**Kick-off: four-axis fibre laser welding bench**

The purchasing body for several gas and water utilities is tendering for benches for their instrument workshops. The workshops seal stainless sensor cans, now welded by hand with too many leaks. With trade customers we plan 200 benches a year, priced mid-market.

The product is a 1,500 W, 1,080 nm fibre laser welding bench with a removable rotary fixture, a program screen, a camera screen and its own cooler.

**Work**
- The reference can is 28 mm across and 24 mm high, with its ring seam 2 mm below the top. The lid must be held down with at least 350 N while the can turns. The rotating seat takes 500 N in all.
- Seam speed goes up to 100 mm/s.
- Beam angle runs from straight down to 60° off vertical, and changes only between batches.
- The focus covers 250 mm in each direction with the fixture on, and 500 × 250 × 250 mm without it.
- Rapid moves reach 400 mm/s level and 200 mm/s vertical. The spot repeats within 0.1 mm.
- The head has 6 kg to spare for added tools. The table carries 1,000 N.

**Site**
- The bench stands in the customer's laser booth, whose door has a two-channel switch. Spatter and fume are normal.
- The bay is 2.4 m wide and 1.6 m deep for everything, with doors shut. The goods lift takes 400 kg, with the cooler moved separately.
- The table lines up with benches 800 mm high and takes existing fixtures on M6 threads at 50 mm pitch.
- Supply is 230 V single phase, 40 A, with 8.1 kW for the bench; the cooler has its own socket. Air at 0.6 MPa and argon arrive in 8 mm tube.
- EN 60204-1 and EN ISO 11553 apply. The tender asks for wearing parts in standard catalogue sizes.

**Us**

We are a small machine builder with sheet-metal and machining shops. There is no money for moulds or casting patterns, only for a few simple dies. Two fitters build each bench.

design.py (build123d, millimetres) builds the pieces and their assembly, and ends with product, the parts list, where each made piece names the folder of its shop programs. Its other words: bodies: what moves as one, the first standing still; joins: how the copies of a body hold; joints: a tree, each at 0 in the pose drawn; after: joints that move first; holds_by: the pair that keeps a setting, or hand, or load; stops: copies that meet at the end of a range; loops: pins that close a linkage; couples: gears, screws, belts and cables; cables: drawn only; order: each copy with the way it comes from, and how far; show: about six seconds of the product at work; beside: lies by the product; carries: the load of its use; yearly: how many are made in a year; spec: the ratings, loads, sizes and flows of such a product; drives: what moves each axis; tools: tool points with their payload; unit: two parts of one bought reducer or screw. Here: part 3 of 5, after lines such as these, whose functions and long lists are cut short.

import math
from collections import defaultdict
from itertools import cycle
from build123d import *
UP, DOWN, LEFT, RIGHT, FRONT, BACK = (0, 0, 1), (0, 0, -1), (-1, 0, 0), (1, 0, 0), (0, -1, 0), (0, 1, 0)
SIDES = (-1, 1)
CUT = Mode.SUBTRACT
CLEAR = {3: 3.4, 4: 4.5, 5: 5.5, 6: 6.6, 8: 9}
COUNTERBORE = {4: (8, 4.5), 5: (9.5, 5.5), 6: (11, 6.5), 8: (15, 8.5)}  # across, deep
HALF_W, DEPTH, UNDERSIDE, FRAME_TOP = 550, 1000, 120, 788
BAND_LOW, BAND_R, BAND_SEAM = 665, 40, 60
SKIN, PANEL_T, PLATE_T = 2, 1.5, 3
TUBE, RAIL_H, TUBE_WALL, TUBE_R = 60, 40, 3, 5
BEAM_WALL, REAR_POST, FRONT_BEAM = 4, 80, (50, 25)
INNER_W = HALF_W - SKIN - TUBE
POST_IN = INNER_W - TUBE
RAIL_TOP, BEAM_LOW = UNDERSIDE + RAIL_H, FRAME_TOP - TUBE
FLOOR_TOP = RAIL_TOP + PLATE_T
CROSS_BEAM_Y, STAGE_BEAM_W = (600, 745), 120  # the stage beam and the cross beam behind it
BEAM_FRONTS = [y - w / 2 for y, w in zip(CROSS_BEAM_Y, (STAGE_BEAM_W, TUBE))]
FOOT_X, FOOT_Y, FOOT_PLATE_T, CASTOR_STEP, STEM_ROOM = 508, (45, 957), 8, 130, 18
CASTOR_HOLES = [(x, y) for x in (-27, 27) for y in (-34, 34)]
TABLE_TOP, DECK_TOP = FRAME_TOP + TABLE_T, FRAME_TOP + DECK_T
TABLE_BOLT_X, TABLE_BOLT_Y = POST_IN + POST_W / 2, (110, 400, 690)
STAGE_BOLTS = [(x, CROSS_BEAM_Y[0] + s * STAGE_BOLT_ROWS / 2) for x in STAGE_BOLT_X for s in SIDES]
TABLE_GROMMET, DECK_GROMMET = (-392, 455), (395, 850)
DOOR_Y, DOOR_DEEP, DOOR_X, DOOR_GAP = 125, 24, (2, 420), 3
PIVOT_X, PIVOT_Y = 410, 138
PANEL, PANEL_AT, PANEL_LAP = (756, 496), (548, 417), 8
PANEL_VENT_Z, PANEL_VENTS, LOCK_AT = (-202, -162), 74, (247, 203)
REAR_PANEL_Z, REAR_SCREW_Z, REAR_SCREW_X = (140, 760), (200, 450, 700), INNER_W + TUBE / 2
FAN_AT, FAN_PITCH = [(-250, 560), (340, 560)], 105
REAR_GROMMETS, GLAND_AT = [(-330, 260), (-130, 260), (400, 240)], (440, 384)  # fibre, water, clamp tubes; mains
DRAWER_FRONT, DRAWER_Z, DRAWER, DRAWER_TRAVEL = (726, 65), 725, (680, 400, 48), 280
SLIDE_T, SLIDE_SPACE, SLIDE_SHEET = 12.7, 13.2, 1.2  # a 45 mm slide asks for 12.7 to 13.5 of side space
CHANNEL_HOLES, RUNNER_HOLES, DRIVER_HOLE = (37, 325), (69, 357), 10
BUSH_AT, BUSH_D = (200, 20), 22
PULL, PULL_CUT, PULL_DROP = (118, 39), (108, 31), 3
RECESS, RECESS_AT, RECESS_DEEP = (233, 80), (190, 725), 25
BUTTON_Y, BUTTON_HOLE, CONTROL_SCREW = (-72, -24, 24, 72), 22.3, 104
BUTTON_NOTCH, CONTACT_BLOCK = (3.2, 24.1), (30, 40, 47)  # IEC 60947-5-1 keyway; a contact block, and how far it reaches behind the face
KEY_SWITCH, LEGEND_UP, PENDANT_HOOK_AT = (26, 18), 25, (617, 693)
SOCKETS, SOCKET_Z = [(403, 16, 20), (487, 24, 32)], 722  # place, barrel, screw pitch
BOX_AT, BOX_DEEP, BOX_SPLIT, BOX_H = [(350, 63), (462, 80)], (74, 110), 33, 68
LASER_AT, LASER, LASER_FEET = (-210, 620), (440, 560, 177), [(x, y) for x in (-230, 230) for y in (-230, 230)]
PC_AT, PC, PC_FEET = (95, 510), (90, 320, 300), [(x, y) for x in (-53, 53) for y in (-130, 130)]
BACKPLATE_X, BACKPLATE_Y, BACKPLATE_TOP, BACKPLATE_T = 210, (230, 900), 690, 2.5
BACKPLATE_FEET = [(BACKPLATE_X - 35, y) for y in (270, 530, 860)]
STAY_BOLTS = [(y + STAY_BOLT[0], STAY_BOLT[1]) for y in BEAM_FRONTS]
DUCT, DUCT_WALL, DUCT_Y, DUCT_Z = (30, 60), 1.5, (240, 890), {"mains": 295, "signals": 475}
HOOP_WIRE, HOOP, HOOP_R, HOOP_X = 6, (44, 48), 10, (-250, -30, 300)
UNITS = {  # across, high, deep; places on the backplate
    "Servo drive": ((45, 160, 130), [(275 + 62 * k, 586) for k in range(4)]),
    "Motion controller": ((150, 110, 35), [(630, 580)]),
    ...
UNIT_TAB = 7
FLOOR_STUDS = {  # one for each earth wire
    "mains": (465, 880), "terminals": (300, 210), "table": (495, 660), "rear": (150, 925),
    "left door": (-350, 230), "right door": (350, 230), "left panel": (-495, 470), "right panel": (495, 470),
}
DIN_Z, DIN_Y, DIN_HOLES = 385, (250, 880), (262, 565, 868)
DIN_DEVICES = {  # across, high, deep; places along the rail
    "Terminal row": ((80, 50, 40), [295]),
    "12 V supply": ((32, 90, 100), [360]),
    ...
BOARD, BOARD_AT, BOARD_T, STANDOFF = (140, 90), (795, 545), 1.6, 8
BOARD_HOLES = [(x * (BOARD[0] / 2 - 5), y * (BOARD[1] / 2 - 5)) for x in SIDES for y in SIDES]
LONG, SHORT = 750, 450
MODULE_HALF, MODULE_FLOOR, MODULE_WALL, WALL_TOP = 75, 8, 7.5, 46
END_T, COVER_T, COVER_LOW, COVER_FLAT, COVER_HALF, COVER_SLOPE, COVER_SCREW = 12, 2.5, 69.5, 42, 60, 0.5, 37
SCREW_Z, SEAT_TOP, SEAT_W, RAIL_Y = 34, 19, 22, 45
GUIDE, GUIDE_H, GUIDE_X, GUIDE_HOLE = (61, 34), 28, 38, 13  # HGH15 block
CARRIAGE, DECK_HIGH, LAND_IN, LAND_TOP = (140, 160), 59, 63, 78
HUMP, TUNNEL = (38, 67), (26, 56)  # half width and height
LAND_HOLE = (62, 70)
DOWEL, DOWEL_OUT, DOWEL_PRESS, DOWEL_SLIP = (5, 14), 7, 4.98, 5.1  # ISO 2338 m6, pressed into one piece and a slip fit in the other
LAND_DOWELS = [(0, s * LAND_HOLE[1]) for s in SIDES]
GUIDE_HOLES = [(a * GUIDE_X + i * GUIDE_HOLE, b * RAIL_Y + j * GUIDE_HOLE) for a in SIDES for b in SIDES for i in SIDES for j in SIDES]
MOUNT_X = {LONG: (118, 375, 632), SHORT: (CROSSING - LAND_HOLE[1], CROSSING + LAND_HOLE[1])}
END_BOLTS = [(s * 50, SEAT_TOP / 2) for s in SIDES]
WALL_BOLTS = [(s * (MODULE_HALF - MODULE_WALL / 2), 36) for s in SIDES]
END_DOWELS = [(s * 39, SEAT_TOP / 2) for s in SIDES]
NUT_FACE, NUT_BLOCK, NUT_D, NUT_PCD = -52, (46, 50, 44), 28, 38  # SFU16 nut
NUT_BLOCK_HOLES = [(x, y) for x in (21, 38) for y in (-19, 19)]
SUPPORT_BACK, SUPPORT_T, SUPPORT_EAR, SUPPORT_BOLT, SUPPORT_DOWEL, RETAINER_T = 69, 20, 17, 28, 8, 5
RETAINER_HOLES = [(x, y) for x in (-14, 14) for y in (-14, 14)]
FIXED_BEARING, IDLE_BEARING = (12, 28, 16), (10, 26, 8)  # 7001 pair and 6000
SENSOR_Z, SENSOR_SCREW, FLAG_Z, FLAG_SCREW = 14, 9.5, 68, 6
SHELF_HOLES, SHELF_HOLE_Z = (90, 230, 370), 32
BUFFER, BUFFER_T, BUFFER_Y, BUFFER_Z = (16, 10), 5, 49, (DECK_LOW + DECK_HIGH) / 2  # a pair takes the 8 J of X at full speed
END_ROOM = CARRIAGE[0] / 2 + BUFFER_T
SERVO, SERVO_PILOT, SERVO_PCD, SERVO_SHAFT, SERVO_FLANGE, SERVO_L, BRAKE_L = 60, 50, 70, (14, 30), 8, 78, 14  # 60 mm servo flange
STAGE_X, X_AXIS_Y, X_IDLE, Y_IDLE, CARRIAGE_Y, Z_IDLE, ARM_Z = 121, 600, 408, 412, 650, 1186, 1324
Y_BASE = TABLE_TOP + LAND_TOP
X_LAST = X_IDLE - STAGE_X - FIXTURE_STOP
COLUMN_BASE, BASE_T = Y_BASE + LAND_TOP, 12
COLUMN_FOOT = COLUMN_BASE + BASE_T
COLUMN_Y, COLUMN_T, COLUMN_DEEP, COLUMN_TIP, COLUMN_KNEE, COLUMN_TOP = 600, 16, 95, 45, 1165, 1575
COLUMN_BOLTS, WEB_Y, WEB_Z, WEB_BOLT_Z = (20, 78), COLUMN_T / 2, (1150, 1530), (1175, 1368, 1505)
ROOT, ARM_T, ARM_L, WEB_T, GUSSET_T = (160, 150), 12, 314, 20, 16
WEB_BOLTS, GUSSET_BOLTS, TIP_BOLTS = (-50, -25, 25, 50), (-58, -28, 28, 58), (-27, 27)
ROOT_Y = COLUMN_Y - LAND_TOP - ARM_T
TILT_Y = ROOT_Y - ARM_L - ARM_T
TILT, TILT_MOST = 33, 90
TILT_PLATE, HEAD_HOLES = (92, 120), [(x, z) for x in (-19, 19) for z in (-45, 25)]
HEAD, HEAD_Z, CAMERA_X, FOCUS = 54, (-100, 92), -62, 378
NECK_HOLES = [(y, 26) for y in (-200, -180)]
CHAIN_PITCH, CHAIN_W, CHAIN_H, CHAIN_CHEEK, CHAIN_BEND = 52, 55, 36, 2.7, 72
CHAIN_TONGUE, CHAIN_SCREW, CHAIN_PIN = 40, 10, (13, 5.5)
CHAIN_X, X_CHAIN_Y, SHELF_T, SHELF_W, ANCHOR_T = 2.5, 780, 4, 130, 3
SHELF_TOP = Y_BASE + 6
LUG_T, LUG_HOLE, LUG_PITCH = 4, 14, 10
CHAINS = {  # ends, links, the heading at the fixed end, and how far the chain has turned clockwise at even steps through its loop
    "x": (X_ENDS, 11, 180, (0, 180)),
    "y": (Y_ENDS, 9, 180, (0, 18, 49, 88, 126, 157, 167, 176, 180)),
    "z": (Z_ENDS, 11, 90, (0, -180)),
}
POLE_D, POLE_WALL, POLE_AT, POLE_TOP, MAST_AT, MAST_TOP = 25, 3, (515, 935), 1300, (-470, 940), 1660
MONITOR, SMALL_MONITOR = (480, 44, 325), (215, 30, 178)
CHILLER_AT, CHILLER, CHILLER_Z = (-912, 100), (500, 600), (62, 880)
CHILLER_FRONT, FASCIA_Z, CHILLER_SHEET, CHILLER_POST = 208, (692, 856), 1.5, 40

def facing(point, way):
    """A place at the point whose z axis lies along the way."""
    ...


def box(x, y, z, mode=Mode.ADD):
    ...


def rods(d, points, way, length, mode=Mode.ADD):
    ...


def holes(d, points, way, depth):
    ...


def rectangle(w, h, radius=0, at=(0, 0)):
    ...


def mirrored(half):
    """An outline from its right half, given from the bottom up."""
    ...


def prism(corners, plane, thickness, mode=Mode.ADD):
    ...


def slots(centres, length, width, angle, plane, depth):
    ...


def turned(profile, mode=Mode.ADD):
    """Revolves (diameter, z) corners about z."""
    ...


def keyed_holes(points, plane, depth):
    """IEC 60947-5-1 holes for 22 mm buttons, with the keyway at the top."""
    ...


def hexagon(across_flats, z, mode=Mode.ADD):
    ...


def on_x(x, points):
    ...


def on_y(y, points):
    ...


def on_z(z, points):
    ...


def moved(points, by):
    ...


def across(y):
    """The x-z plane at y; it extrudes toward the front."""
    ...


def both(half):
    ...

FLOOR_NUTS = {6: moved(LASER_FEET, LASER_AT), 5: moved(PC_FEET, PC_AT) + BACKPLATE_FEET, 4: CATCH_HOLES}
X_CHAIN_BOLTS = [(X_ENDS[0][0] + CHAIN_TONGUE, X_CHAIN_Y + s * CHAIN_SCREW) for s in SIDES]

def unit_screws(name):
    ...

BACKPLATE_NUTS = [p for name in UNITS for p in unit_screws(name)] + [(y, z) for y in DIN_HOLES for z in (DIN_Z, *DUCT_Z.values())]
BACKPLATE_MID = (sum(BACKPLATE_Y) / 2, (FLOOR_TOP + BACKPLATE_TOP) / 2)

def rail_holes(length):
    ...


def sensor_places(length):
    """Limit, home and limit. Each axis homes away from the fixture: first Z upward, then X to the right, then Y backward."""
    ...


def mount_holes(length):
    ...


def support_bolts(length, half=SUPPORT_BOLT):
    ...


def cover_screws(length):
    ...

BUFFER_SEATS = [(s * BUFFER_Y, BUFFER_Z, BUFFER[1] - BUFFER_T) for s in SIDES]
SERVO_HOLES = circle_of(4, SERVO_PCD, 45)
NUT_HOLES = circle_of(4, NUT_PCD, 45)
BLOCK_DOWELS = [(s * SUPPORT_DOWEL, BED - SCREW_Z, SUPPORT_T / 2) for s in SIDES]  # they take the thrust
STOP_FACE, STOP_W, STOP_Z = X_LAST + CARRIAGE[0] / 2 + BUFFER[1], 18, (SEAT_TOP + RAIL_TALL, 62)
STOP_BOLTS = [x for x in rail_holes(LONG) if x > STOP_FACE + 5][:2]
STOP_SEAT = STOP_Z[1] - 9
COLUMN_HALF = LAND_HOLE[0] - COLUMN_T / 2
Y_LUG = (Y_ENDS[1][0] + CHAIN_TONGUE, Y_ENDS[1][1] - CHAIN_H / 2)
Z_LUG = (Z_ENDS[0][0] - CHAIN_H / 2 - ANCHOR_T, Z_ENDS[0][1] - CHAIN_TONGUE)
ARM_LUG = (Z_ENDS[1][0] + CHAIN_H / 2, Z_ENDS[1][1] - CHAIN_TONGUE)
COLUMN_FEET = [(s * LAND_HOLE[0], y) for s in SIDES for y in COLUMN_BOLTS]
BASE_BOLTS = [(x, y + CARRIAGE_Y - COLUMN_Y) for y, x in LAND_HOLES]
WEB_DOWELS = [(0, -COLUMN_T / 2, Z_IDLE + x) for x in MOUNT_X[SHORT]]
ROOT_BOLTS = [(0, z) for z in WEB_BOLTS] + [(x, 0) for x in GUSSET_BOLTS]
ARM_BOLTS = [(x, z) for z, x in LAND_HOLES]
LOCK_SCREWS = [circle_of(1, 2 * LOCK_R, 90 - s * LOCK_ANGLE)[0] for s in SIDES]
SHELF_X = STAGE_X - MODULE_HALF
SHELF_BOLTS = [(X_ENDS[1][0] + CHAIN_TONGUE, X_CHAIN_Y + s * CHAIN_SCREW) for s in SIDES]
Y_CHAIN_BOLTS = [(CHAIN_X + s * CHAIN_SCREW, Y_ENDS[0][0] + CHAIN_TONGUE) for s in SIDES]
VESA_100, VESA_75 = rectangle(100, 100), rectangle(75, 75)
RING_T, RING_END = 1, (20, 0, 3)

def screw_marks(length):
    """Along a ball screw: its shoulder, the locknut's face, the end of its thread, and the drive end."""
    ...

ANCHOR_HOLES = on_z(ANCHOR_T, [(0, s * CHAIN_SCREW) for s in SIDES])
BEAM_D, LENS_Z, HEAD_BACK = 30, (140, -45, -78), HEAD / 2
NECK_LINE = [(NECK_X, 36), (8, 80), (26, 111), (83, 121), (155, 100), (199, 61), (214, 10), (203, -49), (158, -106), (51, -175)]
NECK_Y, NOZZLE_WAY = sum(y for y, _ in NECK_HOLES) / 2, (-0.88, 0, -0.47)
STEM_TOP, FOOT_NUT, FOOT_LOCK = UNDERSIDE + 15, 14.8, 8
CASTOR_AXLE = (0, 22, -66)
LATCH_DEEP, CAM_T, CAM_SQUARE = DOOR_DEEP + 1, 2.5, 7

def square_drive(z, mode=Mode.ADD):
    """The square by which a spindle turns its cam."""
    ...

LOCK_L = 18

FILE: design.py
def make_lock_cam():
    """Its cranked tip bears on the back of the wall, and its heel lies under the opening's edge."""
    grip, heel = LOCK_L - PANEL_T - SKIN, PANEL[1] / 2 - PANEL_LAP - LOCK_AT[1] - 1
    with BuildPart() as cam:
        prism([(-9, -CAM_T), (26, -CAM_T), (26, grip - CAM_T), (48, grip - CAM_T), (48, grip), (heel, grip), (heel, grip + 1.7), (23.5, grip + 1.7), (23.5, 0), (-9, 0)], Plane.YZ.offset(-9), 18)
        square_drive((-CAM_T, 0), CUT)
    return cam.part


RUNNER_HALF, RUNNER_DEEP, RUNNER_STOP = 12, 7, (20, 18)


def make_slide_channel():
    """Its x runs out from the drawer's side. Two sprung tabs with the screw holes take up the spare side space."""
    along, web, stop = (SKIN + 1, DRAWER[1]), SLIDE_T - SLIDE_SHEET, DRAWER[1] - RUNNER_STOP[0] - DRAWER_TRAVEL
    with BuildPart() as channel:
        box((2, SLIDE_T), along, both(22.5))  # the balls and their cages are solid rims
        box((2, web), along, both(RUNNER_HALF + 0.1), CUT)
        box((2, web), (stop, DRAWER[1]), both(RUNNER_STOP[1] + 0.1), CUT)
        rods(16, [(SLIDE_T, y, 0) for y in CHANNEL_HOLES], RIGHT, SLIDE_SPACE - SLIDE_T)
        holes(13, [(web, y, 0) for y in CHANNEL_HOLES], RIGHT, SLIDE_SPACE - SLIDE_T)
        holes(CLEAR[4], [(0, y, 0) for y in CHANNEL_HOLES], RIGHT, SLIDE_SPACE)
        holes(DRIVER_HOLE, [(0, y, 0) for y in RUNNER_HOLES], RIGHT, SLIDE_SPACE)
    return channel.part


def make_slide_runner():
    along = (SKIN + 1, DRAWER[1])
    with BuildPart() as runner:
        box((0, RUNNER_DEEP), along, both(RUNNER_HALF))
        box((0, RUNNER_DEEP), (DRAWER[1] - RUNNER_STOP[0], DRAWER[1]), both(RUNNER_STOP[1]))
        box((SLIDE_SHEET, RUNNER_DEEP), along, both(RUNNER_HALF - SLIDE_SHEET), CUT)
        holes(CLEAR[4], [(0, y, 0) for y in RUNNER_HOLES], RIGHT, SLIDE_SHEET)
        holes(DRIVER_HOLE, [(0, y, 0) for y in CHANNEL_HOLES], RIGHT, SLIDE_SHEET)
    return runner.part


def make_drawer_pull():
    w, h = PULL_CUT
    with BuildPart() as pull:
        prism(rectangle(*PULL, 3), Plane.XY, 2.5)
        prism(rectangle(w - 0.2, h - 0.2, 2), Plane.XY.offset(-18), 18)
        for s in SIDES:
            prism([(s * (w / 2 - 0.2), -PLATE_T), (s * (w / 2 + 0.5), -PLATE_T), (s * (w / 2 - 0.2), -PLATE_T - 5)], across(5), 10)
        prism(rectangle(w - 3, h - 3, 1), Plane.XY.offset(-16.5), 19, CUT)
        box(both(w / 2), (4, h / 2), (0.5, 2.5))
    return pull.part


def make_keyboard():
    with BuildPart() as keyboard:
        prism(rectangle(440, 135, 6), Plane.XY, 14)
        with Locations((0, 0, 14)), GridLocations(420, 21, 1, 6):
            Box(420, 17, 6, align=(Align.CENTER, Align.CENTER, Align.MIN))
    return keyboard.part


def key_lug(z):
    """It lies in the keyway of a 22 mm hole."""
    box(both(BUTTON_NOTCH[0] / 2 - 0.1), (0, BUTTON_NOTCH[1] - BUTTON_HOLE / 2 - 0.3), z)


def make_button(head_d, head_h):
    """A 22 mm panel button, grooved for its contact block; the panel's face is z = 0."""
    with BuildPart() as button:
        turned([(0, -26), (19, -26), (21, -24), (21, -14), (19.8, -14), (19.8, -12), (22, -12), (22, 0), (29, 0), (29, 5), (22, 6), (22, head_h - 9),
                (head_d, head_h - 8), (head_d, head_h - 3), (0.7 * head_d, head_h), (0, head_h)])
        key_lug((-1.5, 0))
    return button.part


def make_contact_block():
    w, h, deep = CONTACT_BLOCK
    with BuildPart() as block:
        prism(rectangle(w, h, 2), Plane.XY.offset(-deep), deep - 26)
        for s in SIDES:
            prism([(s * x, z) for x, z in ((10.6, -26), (12.1, -26), (12.1, -12.2), (10.6, -12.2), (10, -14), (10.6, -14))], across(4), 8)
            box(both(8), (s * 10.55, s * h / 2), (-26, -13))
    return block.part


def make_switch_key():
    with BuildPart() as key:
        prism(mirrored([(3.5, 0), (3.5, 4), (10, 7, 3), (10, 22, 7)]), Plane.YZ.offset(-1), 2)
        holes(5, [(-1, 0, 16)], RIGHT, 2)
    return key.part


def make_legend_holder():
    with BuildPart() as holder:
        prism(rectangle(30, 19, 2), Plane.XY, 3)
        prism(rectangle(24, 13), Plane.XY, 3, CUT)
    return holder.part


def make_pendant_hook():
    with BuildPart() as hook:
        prism(mirrored([(18, -18, 12), (3, 20, 2)]), Plane.XY, 2)
        prism([(-12, 2), (-8, 2), (-8, 8), (2, 8), (2, 11), (-12, 11, 4)], Plane.YZ.offset(-4), 8)
    return hook.part


def make_socket(barrel, pitch):
    with BuildPart() as socket:
        prism(rectangle(pitch + 8, pitch + 8, 3), Plane.XY, 2)
        rods(barrel, [(0, 0, -16)], UP, 28)
        holes(barrel - 4, [(0, 0, 4)], UP, 8)
        holes(CLEAR[3], on_z(0, rectangle(pitch, pitch)), UP, 2)
    return socket.part


def make_box_base(depth):
    with BuildPart() as base:
        prism(rectangle(74, depth, 5), Plane.XY, BOX_SPLIT)
        prism(rectangle(68, depth - 6, 2), Plane.XY.offset(3), BOX_SPLIT, CUT)
        holes(8, [(0, depth / 2, 16)], FRONT, 3)
    return base.part


def lid_screws(depth):
    return on_z(BOX_H - 2, rectangle(58, depth - 16))


def make_screw_head():
    """The cross-recessed head of a screw that belongs to a bought case."""
    with BuildPart() as head:
        turned([(0, 0), (6.4, 0), (6.4, 1), (4.5, 2), (0, 2)])
        with Locations((0, 0, 2)), PolarLocations(0, 2, angular_range=180):
            Box(3.6, 0.8, 2, mode=CUT)
    return head.part


def make_box_lid(depth):
    with BuildPart() as lid:
        prism(rectangle(74, depth, 5), Plane.XY.offset(BOX_SPLIT), BOX_H - BOX_SPLIT)
        fillet(lid.faces().sort_by(Axis.Z)[-1].edges(), 2)
        prism(rectangle(68, depth - 6, 2), Plane.XY.offset(BOX_SPLIT), BOX_H - BOX_SPLIT - 3, CUT)
        keyed_holes([(0, 0)], Plane.XY.offset(BOX_H - 3), 3)
        holes(7, lid_screws(depth), UP, 2)
    return lid.part


def make_grommet(d, t):
    """Its barb snaps behind a plate of that thickness."""
    # The membrane that closes round the cables is left out
    with BuildPart() as grommet:
        turned([(d - 8, -t - 4), (d - 1, -t - 4), (d + 1.6, -t), (d, -t), (d, 0), (d + 10, 0), (d + 8, 3), (d - 8, 3)])
    return grommet.part


def make_pole_plug():  # its ribs, 1 mm over the bore, are a plain press fit here
    bore_d = POLE_D - 2 * POLE_WALL
    with BuildPart() as plug:
        turned([(0, -12), (bore_d - 1, -12), (bore_d + 0.1, -11), (bore_d + 0.1, 0), (POLE_D, 0), (POLE_D, 2), (POLE_D - 4, 4), (0, 4)])
    return plug.part


def make_gland(thread, cable):
    with BuildPart() as gland:
        turned([(0, -10), (thread, -10), (thread, 0), (thread + 3, 0), (thread + 3, 22), (thread - 4, 28), (0, 28)])
        hexagon(thread + 5, (0, 6))
        holes(cable, [(0, 0, -10)], UP, 38)
    return gland.part


ISOLATOR = 60


def make_isolator():
    """The panel's inner face is z = 0, and the neck passes through it."""
    with BuildPart() as switch:
        prism(rectangle(ISOLATOR, ISOLATOR, 4), Plane.XY.offset(-ISOLATOR), ISOLATOR)
        rods(22, [(0, 0, 0)], UP, 12)
        key_lug((0, PANEL_T - 0.2))
    return switch.part


def make_isolator_handle():
    with BuildPart() as handle:
        turned([(22, 0), (64, 0), (64, 10), (52, 14), (0, 14), (0, 12), (22, 12)])
        prism(rectangle(12, 50, 4), Plane.XY.offset(14), 16)
    return handle.part


UNION_Z = (-20, 14)


def make_bulkhead_union():
    with BuildPart() as union:
        rods(16, [(0, 0, UNION_Z[0])], UP, UNION_Z[1] - UNION_Z[0])
        hexagon(19, (0, 5))
        holes(8, [(0, 0, UNION_Z[0])], UP, UNION_Z[1] - UNION_Z[0])
    return union.part


FAN_HOLES = rectangle(FAN_PITCH, FAN_PITCH)


def make_fan():
    with BuildPart() as fan:
        prism(rectangle(120, 120, 6), Plane.XY, 25)
        holes(114, [(0, 0, 0)], UP, 25)
        rods(44, [(0, 0, 2)], UP, 21)
        with Locations((0, 0, 12)), PolarLocations(39, 7):
            Box(39, 22, 1.5, rotation=(35, 0, 0))
        holes(4, on_z(0, FAN_HOLES), UP, 10)
    return fan.part


def footed_case(size, feet, thread):
    w, d, h = size
    box(both(w / 2), both(d / 2), (0, h))
    box(both(abs(feet[0][0]) + 8), both(abs(feet[0][1]) + 15), (0, 3))
    holes(CLEAR[thread], on_z(0, feet), UP, 3)


def make_laser():
    w, d, h = LASER
    with BuildPart() as laser:
        footed_case(LASER, LASER_FEET, 6)
        box(both(241), (-d / 2 - 3, -d / 2), (0, h))  # 19-inch front
        for s in SIDES:
            box((s * 200, s * 210), (-d / 2 - 35, -d / 2), (35, h - 35))
            box((s * 200, s * 210), (-d / 2 - 25, -d / 2 - 3), (45, h - 45), CUT)
        rods(24, [(REAR_GROMMETS[0][0] - LASER_AT[0], d / 2, REAR_GROMMETS[0][1] - FLOOR_TOP)], BACK, 25)
        rods(16, [(REAR_GROMMETS[1][0] - LASER_AT[0] + s * 14, d / 2, REAR_GROMMETS[1][1] - FLOOR_TOP - 10) for s in SIDES], BACK, 15)
    return laser.part


def make_pc():
    with BuildPart() as pc:
        footed_case(PC, PC_FEET, 5)
        slots([(0, 30 + 12 * k) for k in range(10)], 60, 5, 0, across(2 - PC[1] / 2), 2)
    return pc.part


def make_unit(name):
    """A cased unit on the backplate z = 0, with a tab above and below, and its plugs on the front."""
    (w, h, d), _ = UNITS[name]
    with BuildPart() as unit:
        prism(rectangle(w, h, 2), Plane.XY, d)
        box(both(min(w / 2 - 2, 15)), both(h / 2 + 2 * UNIT_TAB), (0, 3))
        holes(CLEAR[4], [(0, s * (h / 2 + UNIT_TAB), 0) for s in SIDES], UP, 3)
        for s in SIDES:
            box(both(0.3 * w), (s * 0.15 * h, s * 0.4 * h), (d, d + 8))
    return unit.part


def make_din_rail():  # EN 60715 top hat, 35 x 7.5
    with BuildPart() as rail:
        prism(mirrored([(13.5, 0), (13.5, 6.5), (17.5, 6.5), (17.5, 7.5)]), Plane.YZ.offset(DIN_Y[0]), DIN_Y[1] - DIN_Y[0])
        box(DIN_Y, both(12.5), (1, 7.5), CUT)
        holes(CLEAR[4], [(y, 0, 0) for y in DIN_HOLES], UP, 1)
    return rail.part


def make_wiring_duct():  # without its snap-on lid and the slots in its walls
    with BuildPart() as duct:
        box(DUCT_Y, both(DUCT[0] / 2), (0, DUCT[1]))
        box(DUCT_Y, both(DUCT[0] / 2 - DUCT_WALL), (DUCT_WALL, DUCT[1]), CUT)
        holes(CLEAR[4], [(y, 0, 0) for y in DIN_HOLES], UP, DUCT_WALL)
    return duct.part


def make_din_device(name):
    (w, h, d), _ = DIN_DEVICES[name]
    with BuildPart() as device:
        box(both(w / 2), both(h / 2), (3, 0.7 * d))
        box(both(w / 2), both(min(22.5, 0.3 * h)), (3, d))
        prism(mirrored([(18, 3), (17, 6), (17, 6.5), (17.55, 6.5), (17.55, 7.5)]), Plane.YZ.offset(-w / 2), w, CUT)
        box(both(w / 2), (-20, -19), (3, 18), CUT)
        box(both(w / 2), (-17.55, -16.5), (7.5, 18), CUT)  # frees the spring foot
    return device.part


def monitor_case(size, bezel, vesa):
    """Its back is y = 0."""
    w, d, h = size
    prism(rectangle(w, h, 5), across(18 - d), 18)
    prism(rectangle(0.7 * w, 0.7 * h, 12), across(0), d - 18)
    prism(rectangle(w - 2 * bezel, h - 2 * bezel - 4, at=(0, 2)), across(4 - d), 4, CUT)
    holes(4, on_y(0, vesa), FRONT, 9)


def make_monitor():
    with BuildPart() as case:
        monitor_case(MONITOR, 16, VESA_100)
    return case.part


def make_small_monitor():
    with BuildPart() as case:
        monitor_case(SMALL_MONITOR, 15, VESA_75)
        rods(7, [(x, -SMALL_MONITOR[1], 10 - SMALL_MONITOR[2] / 2) for x in range(-30, 51, 20)], FRONT, 1.5)
    return case.part


def make_screen(size, bezel):
    w, d, h = size
    with BuildPart() as screen:
        prism(rectangle(w - 2 * bezel, h - 2 * bezel - 4, at=(0, 2)), across(4 - d), 1)
    return screen.part


# The chiller, bought whole: x from its middle, y from its front

CHILLER_FLOOR = CHILLER_Z[0] + CHILLER_SHEET
CHILLER_PORTS = [(x, 250) for x in (60, 100, 140, 180)]
CHILLER_CORD, CHILLER_ALARM = (-180, 150), (215, 330)

def make_chiller_case():
    half, depth, t = CHILLER[0] / 2, CHILLER[1], CHILLER_SHEET
    low, high = CHILLER_Z
    with BuildPart() as case:
        prism(rectangle(2 * half, depth, 6, (0, depth / 2)), Plane.XY.offset(low), high - low - 10)
        prism(rectangle(2 * half + 8, depth + 8, 10, (0, depth / 2)), Plane.XY.offset(high - 22), 22)
        chamfer(case.faces().sort_by(Axis.Z)[-1].edges(), 4)
        prism(rectangle(2 * (half - t), depth - 2 * t, 5, (0, depth / 2)), Plane.XY.offset(low + t), high - low - 8, CUT)
        box(both(CHILLER_FRONT), (0, t), (low + 4, FASCIA_Z[1]), CUT)
        slots([(x, 470 + 16 * k) for x in (-110, 0, 110) for k in range(20)], 100, 9, 0, across(depth), t)
        rods(22, on_y(depth, CHILLER_PORTS + [CHILLER_CORD, CHILLER_ALARM]), BACK, 20)
        for s, y in [(s, y) for s in SIDES for y in (CHILLER_POST, depth - CHILLER_POST)]:
            box((s * (half - 0.7), s * half), (y - 1, y + 1), (low, high - 22), CUT)  # the seams between corner posts and sides
    return case.part


def make_chiller_grille():
    with BuildPart() as grille:
        box(both(CHILLER_FRONT + 8), (CHILLER_SHEET, 2 * CHILLER_SHEET), (CHILLER_FLOOR, FASCIA_Z[0]))
        with Locations(across(0) * Pos(0, 275)), GridLocations(41, 11.5, 9, 35):
            Box(30, 6, 10, mode=CUT)
    return grille.part


def make_chiller_fascia():
    with BuildPart() as fascia:
        box(both(CHILLER_FRONT + 8), (CHILLER_SHEET, 2 * CHILLER_SHEET), FASCIA_Z)
    return fascia.part


def make_chiller_bezel():
    with BuildPart() as bezel:
        prism(rectangle(178, 128, 5), across(0), 10)
        prism(rectangle(160, 104), across(-4), 6, CUT)
    return bezel.part


def make_chiller_keypad():
    with BuildPart() as keypad:
        prism(rectangle(160, 104), across(-4), 3)
        rods(9, on_y(-7, [(x, z) for x in (-58, 58) for z in (-26, 0, 26)] + [(x, -36) for x in (-16, 0, 16)]), FRONT, 1)
    return keypad.part


def make_chiller_display():
    with BuildPart() as display:
        prism(rectangle(44, 22), across(-7), 1)
    return display.part


def make_chiller_latch():
    with BuildPart() as latch:
        prism(rectangle(50, 30, 2), across(0), 5)
        prism(rectangle(14, 18, 2), across(-1), 4, CUT)
    return latch.part


def make_chiller_castor():
    with BuildPart() as castor:
        rods(50, [(-11, 8, 25)], RIGHT, 22)
        prism([(-22, CHILLER_Z[0]), (22, CHILLER_Z[0]), (18, 20), (-2, 20)], Plane.YZ.offset(-16), 32)
    return castor.part


def make_condenser():
    with BuildPart() as condenser:
        box(both(195), (12, 70), (CHILLER_FLOOR, 480))
    return condenser.part


def make_compressor():
    with BuildPart() as compressor:
        turned([(0, 0), (170, 0), (170, 12), (130, 14), (130, 250), (110, 280), (60, 294), (0, 296)])
        rods(56, [(0, 88, 90)], UP, 170)
    return compressor.part


def make_water_tank():
    with BuildPart() as tank:
        turned([(0, 0), (230, 0), (230, 360), (60, 366), (60, 390), (0, 390)])
        turned([(0, 12), (206, 12), (206, 348), (0, 348)], CUT)
    return tank.part


def make_water_pump():
    with BuildPart() as pump:
        box(both(45), both(60), (0, 20))
        rods(100, [(0, -80, 66)], BACK, 130)
        rods(70, [(0, 50, 66)], BACK, 45)
    return pump.part


def make_chiller_fan():
    with BuildPart() as fan:
        turned([(320, 0), (350, 0), (350, 3), (324, 3), (324, 60), (320, 60)])
        rods(100, [(0, 0, 5)], UP, 70)
        with Locations((0, 0, 30)), PolarLocations(102, 5):
            Box(116, 50, 2, rotation=(30, 0, 0))
    return fan.part


# Where each copy lies, what it moves with, and in which order it goes in.
# Screws on the stage and the fixture, and the pad shaft, are set with medium thread locker.

PLACES, BODIES, JOINS, ORDER = defaultdict(list), defaultdict(list), [], []
HERE = Location()


def lying(origin, x, z):
    return Location(Plane(origin, x_dir=x, z_dir=z))


def join(how, copies, *others):
    JOINS.extend([copy, other, how] for copy in copies for other in others)


class Station:
    """A place of assembly: its own coordinates, the body that its copies move with, and its steps."""

    def __init__(self, at=HERE, body="frame", steps=ORDER):
        self.at, self.body, self.steps = at, body, steps

    def within(self, at=HERE, body=None):
        return Station(self.at * at, body or self.body, self.steps)

    def aside(self, at=HERE, body=None):
        return Station(self.at * at, body or self.body, [])

    def point(self, point):
        return [round(v, 4) for v in (self.at * Pos(*point)).position]

    def way(self, way):
        return [round(v, 6) for v in (self.at * Pos(*way)).position - self.at.position]

    def place(self, name, *places, body=None):
        copies = []
        for place in places or [HERE]:
            PLACES[name].append(self.at * place)
            copies.append(f"{name}-{len(PLACES[name])}")
        BODIES[body or self.body] += copies
        return copies

    def put(self, copies, way=UP, travel=100, path=None):
        step = {"put": list(copies)}
        if path:
            step["path"] = [self.way(move) for move in path]
        elif self.steps:
            step.update({"from": self.way(way), "travel": travel})
        self.steps.append(step)
        return copies

    def fit(self, name, *places, way=UP, travel=100, body=None):
        return self.put(self.place(name, *places, body=body), way, travel)

    def screw(self, name, points, way=UP, body=None):
        """Screws whose heads look along the way."""
        return self.fit(name, *[facing(p, way) for p in points], way=way, travel=int(name.rpartition("x")[2]) + 25, body=body)

    def bring(self, name, group, way=UP, travel=200, path=None):
        self.steps.append({"group": name, "steps": group.steps})
        self.put(["@" + name], way, travel, path)


def shifted(points):
    return [Pos(*p) for p in points]


def clinch(shop, thread, points, way, sheet):
    """Clinch nuts on the face that looks along the way."""
    join("press", shop.fit(f"Clinch nut M{thread}", *[facing(p, way) for p in points], way=way, travel=20), *sheet)


def set_rivet_nuts(shop, thread, points, way, wall):
    join("crimp", shop.fit(f"Rivet nut M{thread}", *[facing(p, way) for p in points], way=way, travel=30), wall)


def press_studs(shop, points, way, sheet):
    """Flush-head studs, pressed in from behind, that stand out along the way."""
    join("press", shop.fit("Earth stud", *[facing(p, way) for p in points], way=tuple(-v for v in way), travel=20), *sheet)


EARTH = {}


def earth(shop, name, point, way, barrel, nut=True):
    """A ring terminal on bare metal, and the two points from which its wire leaves."""
    seat = shop.within(lying(point, barrel, way))
    seat.fit("Ring terminal", travel=15)
    if nut:
        seat.fit("Nut M5", Pos(0, 0, RING_T), travel=15)
    else:
        seat.screw("Screw M5x10", [(0, 0, RING_T)])
    EARTH[name] = [seat.point(p) for p in (RING_END, moved([RING_END], (22, 0, 0))[0])]


def weld_frame(shop):
    """MIG fillets on the tubes, stitch welds on the skins; the whole is powder coated after."""
    rail_z, beam_z, beam_x = UNDERSIDE + RAIL_H / 2, FRAME_TOP - TUBE / 2, TABLE_BOLT_X
    front_rail = shop.fit("Front rail", lying((-INNER_W, DOOR_Y + TUBE / 2, rail_z), BACK, RIGHT))
    side_rails = shop.fit("Side rail", lying((-REAR_SCREW_X, SKIN, rail_z), LEFT, BACK), lying((REAR_SCREW_X, DEPTH, rail_z), RIGHT, FRONT))
    cross_rails = shop.fit("Cross rail", *[lying((-INNER_W, y, rail_z), BACK, RIGHT) for y in (CROSS_BEAM_Y[0], DEPTH - TUBE / 2)])
    join("weld", front_rail + cross_rails, *side_rails)
    sheet = shop.aside(Pos(0, 0, RAIL_TOP))
    floor = sheet.fit("Cabinet floor")
    for thread, points in FLOOR_NUTS.items():
        clinch(sheet, thread, on_z(0, points), DOWN, floor)
    press_studs(sheet, on_z(0, FLOOR_STUDS.values()), UP, floor)
    shop.bring("floor", sheet)
    join("weld", floor, *side_rails, *front_rail)
    for s, rail in zip(SIDES, side_rails):
        for y, turn in zip(FOOT_Y, (0, 180)):
            under = shop.within(Pos(s * FOOT_X, y, UNDERSIDE - FOOT_PLATE_T) * Rot(0, 0, turn))
            plate = under.fit("Foot plate", way=DOWN)
            join("weld", plate, rail, *under.fit("Nut M16", Pos(0, 0, -FOOT_NUT), way=DOWN))
    front_posts = shop.fit("Front post", *[Pos(s * beam_x, DOOR_Y + TUBE / 2, RAIL_TOP) for s in SIDES])
    rear_posts = shop.fit("Rear post", *[Pos(s * REAR_SCREW_X, DEPTH - REAR_POST / 2, RAIL_TOP) for s in SIDES])
    rear_beam = shop.fit("Rear beam", lying((-INNER_W, DEPTH - TUBE / 2, beam_z), BACK, RIGHT))
    beams = shop.fit("Side beam", *[lying((s * beam_x, DEPTH - TUBE, beam_z), RIGHT, FRONT) for s in SIDES])
    stage_beam = shop.fit("Stage beam", lying((-POST_IN, CROSS_BEAM_Y[0], beam_z), BACK, RIGHT))
    cross_beams = stage_beam + shop.fit("Cross beam", lying((-POST_IN, CROSS_BEAM_Y[1], beam_z), BACK, RIGHT))
    front_beam = shop.fit("Front beam", lying((-POST_IN, SKIN + FRONT_BEAM[0] / 2, FRAME_TOP - FRONT_BEAM[1] / 2), BACK, RIGHT))
    join("weld", front_posts, *front_rail)
    join("weld", rear_beam, *rear_posts, *beams)
    join("weld", cross_beams + front_beam, *beams)
    for beam, y in zip(cross_beams, BEAM_FRONTS):
        join("weld", shop.fit("Backplate stay", Pos(BACKPLATE_X, y, 0), travel=150), beam)
    for beam, y, turn, places in ((cross_beams[0], CROSS_BEAM_Y[0], 0, (TABLE_GROMMET[0], DECK_GROMMET[0])), (cross_beams[1], CROSS_BEAM_Y[1], 90, HOOP_X),
                                  (rear_beam[0], DEPTH - TUBE / 2, 90, HOOP_X[1:])):
        join("weld", shop.fit("Cable hoop", *[Pos(x, y, BEAM_LOW) * Rot(0, 0, turn) for x in places], way=DOWN), beam)
    soffit = shop.fit("Soffit", Pos(0, 0, BAND_LOW), way=FRONT, travel=200)
    join("weld", soffit, *front_posts)
    bearer_x = DRAWER[0] / 2 + SLIDE_SPACE  # a spacer bar sets the bearers while they are welded
    join("weld", shop.fit("Drawer bearer", Pos(-bearer_x - PLATE_T, 0, 0), Pos(bearer_x, 0, 0), way=FRONT, travel=600), *soffit, cross_beams[0])
    faces = shop.fit("Leg face", Pos(SKIN - HALF_W, 0, 0), Pos(POST_IN, 0, 0), way=FRONT)
    cheeks = shop.fit("Leg cheek", Pos(-POST_IN, 0, 0), Pos(POST_IN - SKIN, 0, 0), way=FRONT, travel=150)
    walls = shop.fit("Left wall", Pos(-HALF_W, 0, 0), way=LEFT)
    right = shop.aside()
    walls += right.fit("Right wall", Pos(HALF_W - SKIN, 0, 0))
    clinch(right, 3, [p for y, _, pitch in SOCKETS for p in on_x(HALF_W - SKIN, rectangle(pitch, pitch, at=(y, SOCKET_Z)))], LEFT, walls[1:])
    pocket = right.within(lying((HALF_W - 2 * SKIN - RECESS_DEEP, *RECESS_AT), BACK, RIGHT))
    recess = pocket.fit("Control recess", way=DOWN)
    clinch(pocket, 4, [(s * CONTROL_SCREW, 0, 0) for s in SIDES], DOWN, recess)
    join("weld", recess, walls[1])
    shop.bring("right wall", right, RIGHT)
    for rail, front_post, rear_post, beam, face, cheek, wall in zip(side_rails, front_posts, rear_posts, beams, faces, cheeks, walls):
        join("weld", [rear_post, face, wall], rail)
        join("weld", [front_post], beam)
        join("weld", [cheek, wall], face)
        join("weld", [wall], rear_post)
        join("weld", [cheek, face, wall], *soffit)
        join("weld", [cheek], *front_rail)
    join("weld", shop.fit("Front band", Pos(0, 0, BAND_LOW), way=FRONT), *walls, *soffit, *front_beam)
    join("weld", shop.fit("Rear deck", Pos(0, 0, FRAME_TOP)), *rear_beam, cross_beams[1])
    set_rivet_nuts(shop, 8, on_z(FRAME_TOP, STAGE_BOLTS), UP, *stage_beam)
    for s, beam, post in zip(SIDES, beams, rear_posts):
        set_rivet_nuts(shop, 8, [(s * TABLE_BOLT_X, y, FRAME_TOP) for y in TABLE_BOLT_Y], UP, beam)
        set_rivet_nuts(shop, 5, [(s * REAR_SCREW_X, DEPTH, z) for z in REAR_SCREW_Z], BACK, post)
    for z, way, wall in ((RAIL_TOP, UP, front_rail), (BAND_LOW, DOWN, soffit)):
        set_rivet_nuts(shop, 6, [(s * PIVOT_X, PIVOT_Y, z) for s in SIDES], way, *wall)


def stand_frame(shop):
    plate = UNDERSIDE - FOOT_PLATE_T
    for k, (x, y, toward) in enumerate((s * FOOT_X, y, toward) for s in SIDES for y, toward in zip(FOOT_Y, (1, -1))):
        castor = shop.within(Pos(x, y + toward * CASTOR_STEP, plate) * Rot(0, 0, 90 - 90 * toward))
        castor.put(castor.place("Castor fork") + castor.place("Castor wheel", facing(CASTOR_AXLE, RIGHT)), DOWN)
        castor.screw("Screw M6x10", on_z(-3, CASTOR_HOLES), DOWN)
        foot = shop.aside(Pos(x, y, 0))
        foot.put(foot.place("Foot pad") + foot.place("Foot stem"))
        foot.fit("Thin nut M16", Pos(0, 0, plate - FOOT_NUT - FOOT_LOCK))
        shop.bring(f"foot {k + 1}", foot, DOWN, 60)


def fit_electrics(shop):
    barrels = {"mains": FRONT, "terminals": RIGHT, "table": BACK, "rear": RIGHT, "left door": RIGHT, "right door": BACK, "left panel": FRONT, "right panel": FRONT}
    for name, at in FLOOR_STUDS.items():
        earth(shop, f"floor for {name}", (*at, FLOOR_TOP), UP, barrels[name])
    panel = shop.aside()
    backplate = panel.fit("Backplate", lying((BACKPLATE_X, *BACKPLATE_MID), FRONT, LEFT))
    face = panel.within(lying((BACKPLATE_X, 0, 0), BACK, RIGHT))
    posts = moved(BOARD_HOLES, BOARD_AT)
    clinch(face, 4, on_z(-BACKPLATE_T, BACKPLATE_NUTS), DOWN, backplate)
    clinch(face, 6, on_z(-BACKPLATE_T, STAY_BOLTS), DOWN, backplate)
    join("press", face.fit("Standoff", *shifted(on_z(-BACKPLATE_T, posts)), way=DOWN), *backplate)
    face.fit("IO board", Pos(*BOARD_AT, STANDOFF - BACKPLATE_T))
    face.screw("Screw M3x6", on_z(STANDOFF - BACKPLATE_T + BOARD_T, posts))
    rail = face.fit("DIN rail", Pos(0, DIN_Z, 0))
    face.screw("Screw M4x6", [(y, DIN_Z, 1) for y in DIN_HOLES])
    face.fit("Wiring duct", *[Pos(0, z, 0) for z in DUCT_Z.values()])
    face.screw("Button screw M4x8", [(y, z, DUCT_WALL) for y in DIN_HOLES for z in DUCT_Z.values()])
    for name, (_, places) in DIN_DEVICES.items():
        join("snap", face.fit(name, *[Pos(y, DIN_Z, 0) for y in places]), *rail)
    for name, (_, places) in UNITS.items():
        face.fit(name, *shifted(on_z(0, places)))
        face.screw("Screw M4x8", on_z(3, unit_screws(name)))
    shop.bring("backplate", panel, path=[(0, 0, 12), (-150, 0, 0), (0, 900, 0)])
    shop.screw("Screw M5x8", on_z(FLOOR_TOP + BACKPLATE_T, BACKPLATE_FEET))
    shop.fit("Washer M6", *[facing(p, RIGHT) for p in on_x(BACKPLATE_X + PLATE_T, STAY_BOLTS)], way=RIGHT, travel=30)
    shop.screw("Screw M6x12", on_x(BACKPLATE_X + PLATE_T + 1.6, STAY_BOLTS), RIGHT)
    from_rear = [(0, 0, 12), (0, 750, 0)]
    shop.put(shop.place("PC", Pos(*PC_AT, FLOOR_TOP)), path=from_rear)
    shop.screw("Screw M5x8", on_z(FLOOR_TOP + 3, moved(PC_FEET, PC_AT)))
    shop.put(shop.place("Laser source", Pos(*LASER_AT, FLOOR_TOP)), path=from_rear)
    shop.screw("Screw M6x10", on_z(FLOOR_TOP + 3, moved(LASER_FEET, LASER_AT)))
    controls = shop.aside(lying((HALF_W - SKIN - RECESS_DEEP, *RECESS_AT), BACK, RIGHT))
    plate = controls.fit("Control plate")
    join("glue", controls.fit("Legend holder", *[Pos(y, LEGEND_UP, SKIN) for y in BUTTON_Y[1:]]), *plate)
    for name, y in zip(("Stop button", "Key switch", "Off button", "On button"), BUTTON_Y):
        button = controls.place(name, Pos(y, 0, SKIN))
        controls.put(button + (controls.place("Switch key", Pos(y, 0, SKIN + KEY_SWITCH[1])) if name == "Key switch" else []))
        controls.fit("Button nut", Pos(y, 0, -5), way=DOWN)
        join("snap", controls.fit(f"{name} contacts", Pos(y, 0, SKIN), way=DOWN), *button)
    shop.bring("controls", controls, RIGHT)
    shop.within(controls.at).screw("Button screw M4x6", [(s * CONTROL_SCREW, 0, SKIN) for s in SIDES])
    for name, (y, _, pitch) in zip(("Pedal socket", "Pendant socket"), SOCKETS):
        wall = shop.within(lying((HALF_W, y, SOCKET_Z), BACK, RIGHT))
        wall.fit(name)
        wall.screw("Button screw M3x6", on_z(2, rectangle(pitch, pitch)))


def fit_drawer(shop):
    half = DRAWER[0] / 2
    drawer = shop.aside(body="drawer")
    low = DRAWER_Z - DRAWER[2] / 2
    box_ = drawer.fit("Drawer tray", Pos(0, DRAWER[1] / 2, low))
    front = drawer.fit("Drawer front", lying((0, 0, DRAWER_Z), RIGHT, FRONT), way=FRONT)
    join("weld", front, *box_)
    join("snap", drawer.fit("Drawer pull", lying((0, -PLATE_T, DRAWER_Z - PULL_DROP), RIGHT, FRONT), way=FRONT), *front)
    join("snap", drawer.fit("Drawer bush", facing((BUSH_AT[0], DRAWER[1], low + BUSH_AT[1]), BACK), way=BACK), *box_)
    for s in SIDES:
        clinch(drawer, 4, [(s * (half - PANEL_T), y, DRAWER_Z) for y in RUNNER_HOLES], (-s, 0, 0), box_)
        slide = drawer.within(Pos(s * half, 0, DRAWER_Z) * Rot(0, 90 - 90 * s, 0))
        slide.put(slide.place("Slide channel", body="frame") + slide.place("Slide runner"), RIGHT)
        slide.screw("Button screw M4x6", [(SLIDE_SHEET, y, 0) for y in RUNNER_HOLES], RIGHT)
    shop.bring("drawer", drawer, FRONT, 450)
    for s in SIDES:
        seats = [facing((s * (half + SLIDE_SPACE - SLIDE_SHEET), y, DRAWER_Z), (-s, 0, 0)) for y in CHANNEL_HOLES]
        shop.put(shop.place("Button screw M4x6", *seats), path=[(-s * 40, 0, 0), (0, 40, 0), (0, 0, 150)])
    join("rests", shop.fit("Keyboard", Pos(0, 170, low + PANEL_T), body="drawer"), *box_)


def press_dowels(shop, points, way, seat):
    """Dowels that stand out of a face along the way."""
    pins = shop.fit("Dowel", *[facing(p, way) * Pos(0, 0, DOWEL_OUT - DOWEL[1]) for p in points], way=way, travel=30)
    join("press", pins, *seat)


MODULES = {}


def build_module(site, axis, length, carriage, plugs):
    """Builds a module on the bench, where it is run in, and mounts it; carriage is how far its slide stands from the idle end, and plugs the way that its motor's plugs look."""
    size = "Long" if length == LONG else "Short"
    slide, spins = f"{axis} carriage", f"{axis} screw"
    shop = site.aside()
    body = shop.fit(f"{size} body")
    for x, way in ((0, LEFT), (length, RIGHT)):
        press_dowels(shop, on_x(x, END_DOWELS), way, body)
    shop.fit(f"{size} rail", *[Pos(0, s * RAIL_Y, SEAT_TOP) for s in SIDES])
    shop.screw("Screw M4x16", [(x, s * RAIL_Y, SEAT_TOP + 9.7) for x in rail_holes(length) if axis != "x" or x not in STOP_BOLTS for s in SIDES])
    shop.fit("Guide block", *[Pos(carriage + a * GUIDE_X, b * RAIL_Y, SEAT_TOP) for a in SIDES for b in SIDES], way=LEFT, travel=carriage + 90, body=slide)

    drive = shop.aside(lying((0, 0, SCREW_Z), BACK, RIGHT))
    shoulder, nut_at, _, _ = screw_marks(length)
    face = Pos(0, 0, carriage + NUT_FACE)
    screw, nut = drive.put(drive.place(f"{axis.upper()} ball screw", body=spins) + drive.place(f"{axis.upper()} ball nut", face, body=slide))
    drive.fit("Nut block", face, travel=length, body=slide)
    drive.within(face).screw("Screw M5x20", on_z(-10, NUT_HOLES), DOWN, slide)
    support = drive.within(Pos(0, 0, length - SUPPORT_BACK))
    press_dowels(support, BLOCK_DOWELS, FRONT, support.fit("Bearing block"))
    fixed = drive.put(drive.place("Fixed bearing inner", Pos(0, 0, shoulder), body=spins) + drive.place("Fixed bearing outer", Pos(0, 0, shoulder)))
    drive.fit("Retainer", Pos(0, 0, nut_at))
    drive.screw("Screw M4x12", on_z(nut_at + RETAINER_T, RETAINER_HOLES))
    drive.fit("Screw locknut", Pos(0, 0, nut_at), body=spins)
    idle_at = Pos(0, 0, -IDLE_BEARING[2])
    idle = drive.put(drive.place("Idle bearing inner", idle_at, body=spins) + drive.place("Idle bearing outer", idle_at), DOWN)
    join("press", [fixed[0], idle[0]], screw)
    shop.bring(f"{axis} screw", drive)
    shop.screw("Screw M5x16", on_z(SUPPORT_EAR, support_bolts(length)))

    deck = shop.within(Pos(carriage, 0, 0), slide)
    saddle = deck.fit("Carriage")
    press_dowels(deck, on_z(LAND_TOP, LAND_DOWELS), UP, saddle)
    deck.screw("Screw M4x12", on_z(DECK_HIGH - COUNTERBORE[4][1], GUIDE_HOLES))
    deck.screw("Screw M5x16", on_z(HUMP[1] - COUNTERBORE[5][1], moved(NUT_BLOCK_HOLES, (NUT_FACE, 0))))
    side = deck.within(lying((0, -CARRIAGE[1] / 2, FLAG_Z), RIGHT, FRONT))
    side.fit("Sensor flag" if axis == "z" else "Wide flag", travel=30)
    side.screw("Button screw M3x8", [(s * FLAG_SCREW, 0, SKIN) for s in SIDES])

    buffers = []
    for name, at in (("Idle plate", lying((0, 0, 0), FRONT, LEFT)), ("Motor plate", lying((length, 0, 0), BACK, RIGHT))):
        end = shop.aside(at)
        plate = end.fit(name)
        pair = end.fit("Buffer", *shifted(BUFFER_SEATS), way=DOWN)
        join("glue", pair, *plate)
        buffers.append(pair[0])
        if name == "Idle plate":
            join("press", end.fit("Bearing cap", Pos(0, SCREW_Z, END_T)), *plate)
        shop.within(at).bring(f"{axis} {name.lower()}", end, travel=40)
        shop.within(at).screw("Screw M6x16", on_z(END_T - COUNTERBORE[6][1], END_BOLTS))
        shop.within(at).screw("Screw M4x25", on_z(END_T, WALL_BOLTS))
    last = length - END_ROOM
    if axis == "x":
        for s in SIDES:
            rail = shop.within(Pos(0, s * RAIL_Y, 0))
            block = rail.fit("Stop block")
            rail.screw("Screw M4x40", [(x, 0, STOP_SEAT) for x in STOP_BOLTS])
            pad = rail.fit("Buffer", facing((STOP_FACE, 0, BUFFER_Z), RIGHT), way=LEFT, travel=30)
            join("glue", pad, *block)
        last, buffers[1] = X_LAST, pad[0]
    coupling = shop.fit("Coupling", lying((length - 38, 0, SCREW_Z), BACK, RIGHT), way=RIGHT, body=spins)
    flange = shop.within(lying((length + END_T, 0, SCREW_Z), plugs, LEFT))
    motor = fit_servo(flange, spins, axis == "z")
    join("clamp", coupling, screw, motor[1])
    for x in sensor_places(length):
        sensor = shop.within(lying((x, -MODULE_HALF, SENSOR_Z), RIGHT, FRONT))
        sensor.fit("Slot sensor", travel=30)
    shop.screw("Button screw M3x8", [(x + s * SENSOR_SCREW, -MODULE_HALF - 3, SENSOR_Z) for x in sensor_places(length) for s in SIDES], FRONT)
    site.bring(f"{axis} module", shop)
    site.screw("Screw M6x16", on_z(MODULE_FLOOR, mount_holes(length)))
    if any(abs(x - carriage) < END_ROOM for x in MOUNT_X[length]):  # the carriage is wound off these screws meanwhile
        site.steps[-1]["aside"] = {copy: site.way((last - 20 - carriage, 0, 0)) for copy in BODIES[slide]}
    site.fit(f"{size} cover")
    site.screw("Button screw M4x10", on_z(COVER_LOW + COVER_T, cover_screws(length)))
    MODULES[axis] = {"station": site, "screw": screw, "nut": nut, "motor": motor, "flange": flange, "buffers": buffers, "carriage": saddle[0],
                     "range": (END_ROOM - carriage, last - carriage)}


def fit_servo(flange, spins, brake=False):
    kind = "Brake servo" if brake else "Servo"
    motor = flange.place(f"{kind} stator") + flange.place(f"{kind} rotor", body=spins)
    motor += flange.place(f"{kind} encoder", Pos(0, 0, -SERVO_L - BRAKE_L * brake))
    if brake:
        motor += flange.place("Servo brake", Pos(0, 0, -SERVO_L))
    flange.put(motor, DOWN, 60)
    flange.screw("Screw M5x16", on_z(-SERVO_FLANGE, SERVO_HOLES), DOWN)
    return motor


def fit_lug(shop, at):
    lug = shop.within(at)
    lug.fit("Chain lug", way=LEFT)
    lug.screw("Screw M4x12", [(-LUG_T, LUG_HOLE, s * LUG_PITCH) for s in SIDES], LEFT)


def chain_lie(axis, travel=0):
    """A chain's pins and its links' headings, from the fixed end, once the carriage has gone so far."""
    (fixed, driven), count, heading, curl = CHAINS[axis]
    goal = Vector(*driven) + (Vector(0, travel) if axis == "z" else Vector(travel, 0))

    def laid(middle, span):
        pins, headings = [Vector(*fixed)], []
        for k in range(count):
            step = min(max((k - middle) / span + 0.5, 0), 1) * (len(curl) - 1)
            n = min(int(step), len(curl) - 2)
            headings.append(heading - curl[n] - (curl[n + 1] - curl[n]) * (step - n))
            pins.append(pins[-1] + Vector(CHAIN_PITCH, 0).rotate(Axis.Z, headings[-1]))
        return pins, headings

    middle, span = count / 2, 4  # the loop's place and length, in links
    for _ in range(60):
        miss = (goal - laid(middle, span)[0][-1]).rotate(Axis.Z, -heading) / CHAIN_PITCH
        middle, span = middle + miss.X / 2, span - miss.Y * math.copysign(1, curl[-1])
    pins, headings = laid(middle, span)
    return [(pin.X, pin.Y) for pin in pins], headings


def chain_bends(axis, travel=0):
    headings = [CHAINS[axis][2], *chain_lie(axis, travel)[1]]
    return [abs(a - b) for a, b in zip(headings, headings[1:])]


LINKS = {}


def fit_chain(shop, axis, at, anchor_at, bracket_at, way):
    """Each link is a body; a pin stays with the outer cheek that holds it."""
    pins, headings = chain_lie(axis)
    loop, anchor = shop.within(at), shop.within(anchor_at)
    bodies = [shop.body, *[f"{axis} link {k + 1}" for k in range(len(headings))], f"{axis} carriage"]
    parts = anchor.place("Chain anchor") + shop.place("Chain bracket", bracket_at, body=bodies[-1])
    for k, ((x, z), heading) in enumerate(zip(pins, headings)):
        parts += loop.place("Outer link" if k % 2 else "Inner link", Pos(x, 0, z) * Rot(0, -heading, 0), body=bodies[k + 1])
    for k, (x, z) in enumerate(pins):
        parts += loop.place("Chain pin", *[facing((x, s * CHAIN_W / 2, z), (0, -s, 0)) for s in SIDES], body=bodies[k + k % 2])
    shop.put(parts, way, 200)
    anchor.screw("Countersunk screw M4x8", ANCHOR_HOLES)
    LINKS[axis] = (bodies, [loop.point(pin) for pin in on_y(0, pins)], loop.way(BACK if headings[-1] < headings[0] else FRONT))


def build_stage(shop):
    chain_x = [CHAIN_X + s * CHAIN_SCREW for s in SIDES]
    upright_loop = Pos(CHAIN_X, 0, 0) * Rot(0, 0, 90)
    build_module(shop.within(lying((X_IDLE, X_AXIS_Y, TABLE_TOP), LEFT, UP)), "x", LONG, X_IDLE - STAGE_X, BACK)

    on_x_slide = shop.within(body="x carriage")
    build_module(on_x_slide.within(lying((STAGE_X, Y_IDLE, Y_BASE), BACK, UP)), "y", SHORT, CARRIAGE_Y - Y_IDLE, BACK)
    on_x_slide.fit("Chain shelf", Pos(SHELF_X, Y_IDLE, Y_BASE), way=LEFT)
    on_x_slide.screw("Button screw M4x10", [(SHELF_X - SHELF_T, Y_IDLE + y, Y_BASE + SHELF_HOLE_Z) for y in SHELF_HOLES], LEFT)
    fit_chain(shop, "x", Pos(0, X_CHAIN_Y, 0), Pos(X_CHAIN_BOLTS[0][0], X_CHAIN_Y, DECK_TOP), Pos(SHELF_BOLTS[0][0], X_CHAIN_Y, SHELF_TOP), BACK)
    on_x_slide.screw("Button screw M4x8", on_z(SHELF_TOP + 4, SHELF_BOLTS))

    on_y_slide = shop.within(body="y carriage")
    column = on_y_slide.aside()
    foot = column.within(Pos(STAGE_X, COLUMN_Y, 0))
    foot.fit("Column base", Pos(0, 0, COLUMN_BASE))
    foot.fit("Column side", *[Pos(s * LAND_HOLE[0], 0, 0) for s in SIDES])
    foot.screw("Screw M8x20", on_z(COLUMN_BASE + COUNTERBORE[8][1], COLUMN_FEET), DOWN)
    web = foot.within(Pos(0, WEB_Y, 0))
    press_dowels(web, WEB_DOWELS, FRONT, web.fit("Column web", way=FRONT))
    for s in SIDES:
        foot.screw("Screw M6x30", [(s * (COLUMN_HALF + COLUMN_T), WEB_Y, z) for z in WEB_BOLT_Z], (s, 0, 0))
    left = STAGE_X - COLUMN_HALF - COLUMN_T
    fit_lug(column, Pos(left, *Y_LUG) * Rot(-90, 0, 0))
    fit_lug(column, Pos(left, *Z_LUG) * Rot(180, 0, 0))
    shop.bring("column", column)
    on_y_slide.screw("Screw M6x16", on_z(COLUMN_FOOT - COUNTERBORE[6][1], moved(BASE_BOLTS, (STAGE_X, COLUMN_Y))))
    fit_chain(on_x_slide, "y", upright_loop, lying((CHAIN_X, Y_CHAIN_BOLTS[0][1], SHELF_TOP), BACK, UP), lying((CHAIN_X, *Y_LUG), BACK, UP), LEFT)
    on_y_slide.screw("Button screw M4x8", [(x, Y_LUG[0], Y_LUG[1] + 4) for x in chain_x])
    build_module(on_y_slide.within(lying((STAGE_X, COLUMN_Y, Z_IDLE), UP, FRONT)), "z", SHORT, ARM_Z - Z_IDLE, DOWN)

    on_z_slide = shop.within(body="z carriage")
    arm = on_z_slide.aside(Pos(STAGE_X, ROOT_Y, ARM_Z))
    arm.fit("Arm web")
    arm.fit("Arm gusset", way=BACK, travel=260)
    arm.fit("Arm root", way=BACK)
    arm.screw("Screw M6x16", on_y(ARM_T - COUNTERBORE[6][1], ROOT_BOLTS), BACK)
    arm.fit("Arm end", Pos(0, TILT_Y - ROOT_Y, 0), way=FRONT)
    arm.screw("Screw M6x16", [(0, TILT_Y - ROOT_Y + COUNTERBORE[6][1], z) for z in TIP_BOLTS], FRONT)
    fit_lug(arm, Pos(-ROOT[0] / 2, ARM_LUG[0] - ROOT_Y, ARM_LUG[1] - ARM_Z))
    shop.bring("arm", arm, path=[(0, -15, 0), (0, 0, 600)])
    root = on_z_slide.within(Pos(STAGE_X, ROOT_Y, ARM_Z))
    root.screw("Screw M6x25", on_y(0, ARM_BOLTS), FRONT)
    fit_chain(on_y_slide, "z", upright_loop, lying((CHAIN_X, *Z_LUG), DOWN, BACK), lying((CHAIN_X, *ARM_LUG), DOWN, FRONT), LEFT)
    on_z_slide.screw("Button screw M4x8", [(x, ARM_LUG[0] - 4, ARM_LUG[1]) for x in chain_x], FRONT)

    tilting = shop.aside(TILT_AT, "head")
    head = tilting.within(Pos(0, -ARM_T - HEAD_BACK, 0))
    camera = Pos(CAMERA_X, 0, 0)
    head.put(head.place("Head body") + head.place("Head manifold") + head.place("Collimator") + head.place("Fibre plug") + head.place("Air knife")
             + head.place("Head lens", *[Pos(0, 0, z) for z in LENS_Z]) + head.place("Beam splitter") + head.place("Drawer knob", facing((6, -HEAD / 2, -60), FRONT))
             + head.place("Camera lens", camera) + head.place("Camera", camera) + head.place("Camera plug", camera))
    tilting.fit("Tilt plate", way=BACK)
    tilting.screw("Screw M6x16", on_y(-COUNTERBORE[6][1], HEAD_HOLES), BACK)
    shop.bring("head", tilting, FRONT)
    lock = shop.within(TILT_AT, "head")
    lock.fit("Washer M8", *[facing(p, BACK) for p in on_y(ARM_T, LOCK_SCREWS)], way=BACK, travel=30)
    lock.screw("Tilt screw M8x25", on_y(ARM_T + 1.6, LOCK_SCREWS), BACK)
    tip = facing((NECK_LINE[-1][0], NECK_Y, NECK_LINE[-1][1]), NOZZLE_WAY)
    root.put(root.place("Gooseneck") + root.place("Gas nozzle", tip) + root.place("Nozzle tip", tip), RIGHT, 200)
    root.screw("Screw M4x25", on_x(WEB_T / 2 + 16, NECK_HOLES), RIGHT)


TILT_AT = Pos(STAGE_X, TILT_Y, ARM_Z) * Rot(0, TILT, 0)
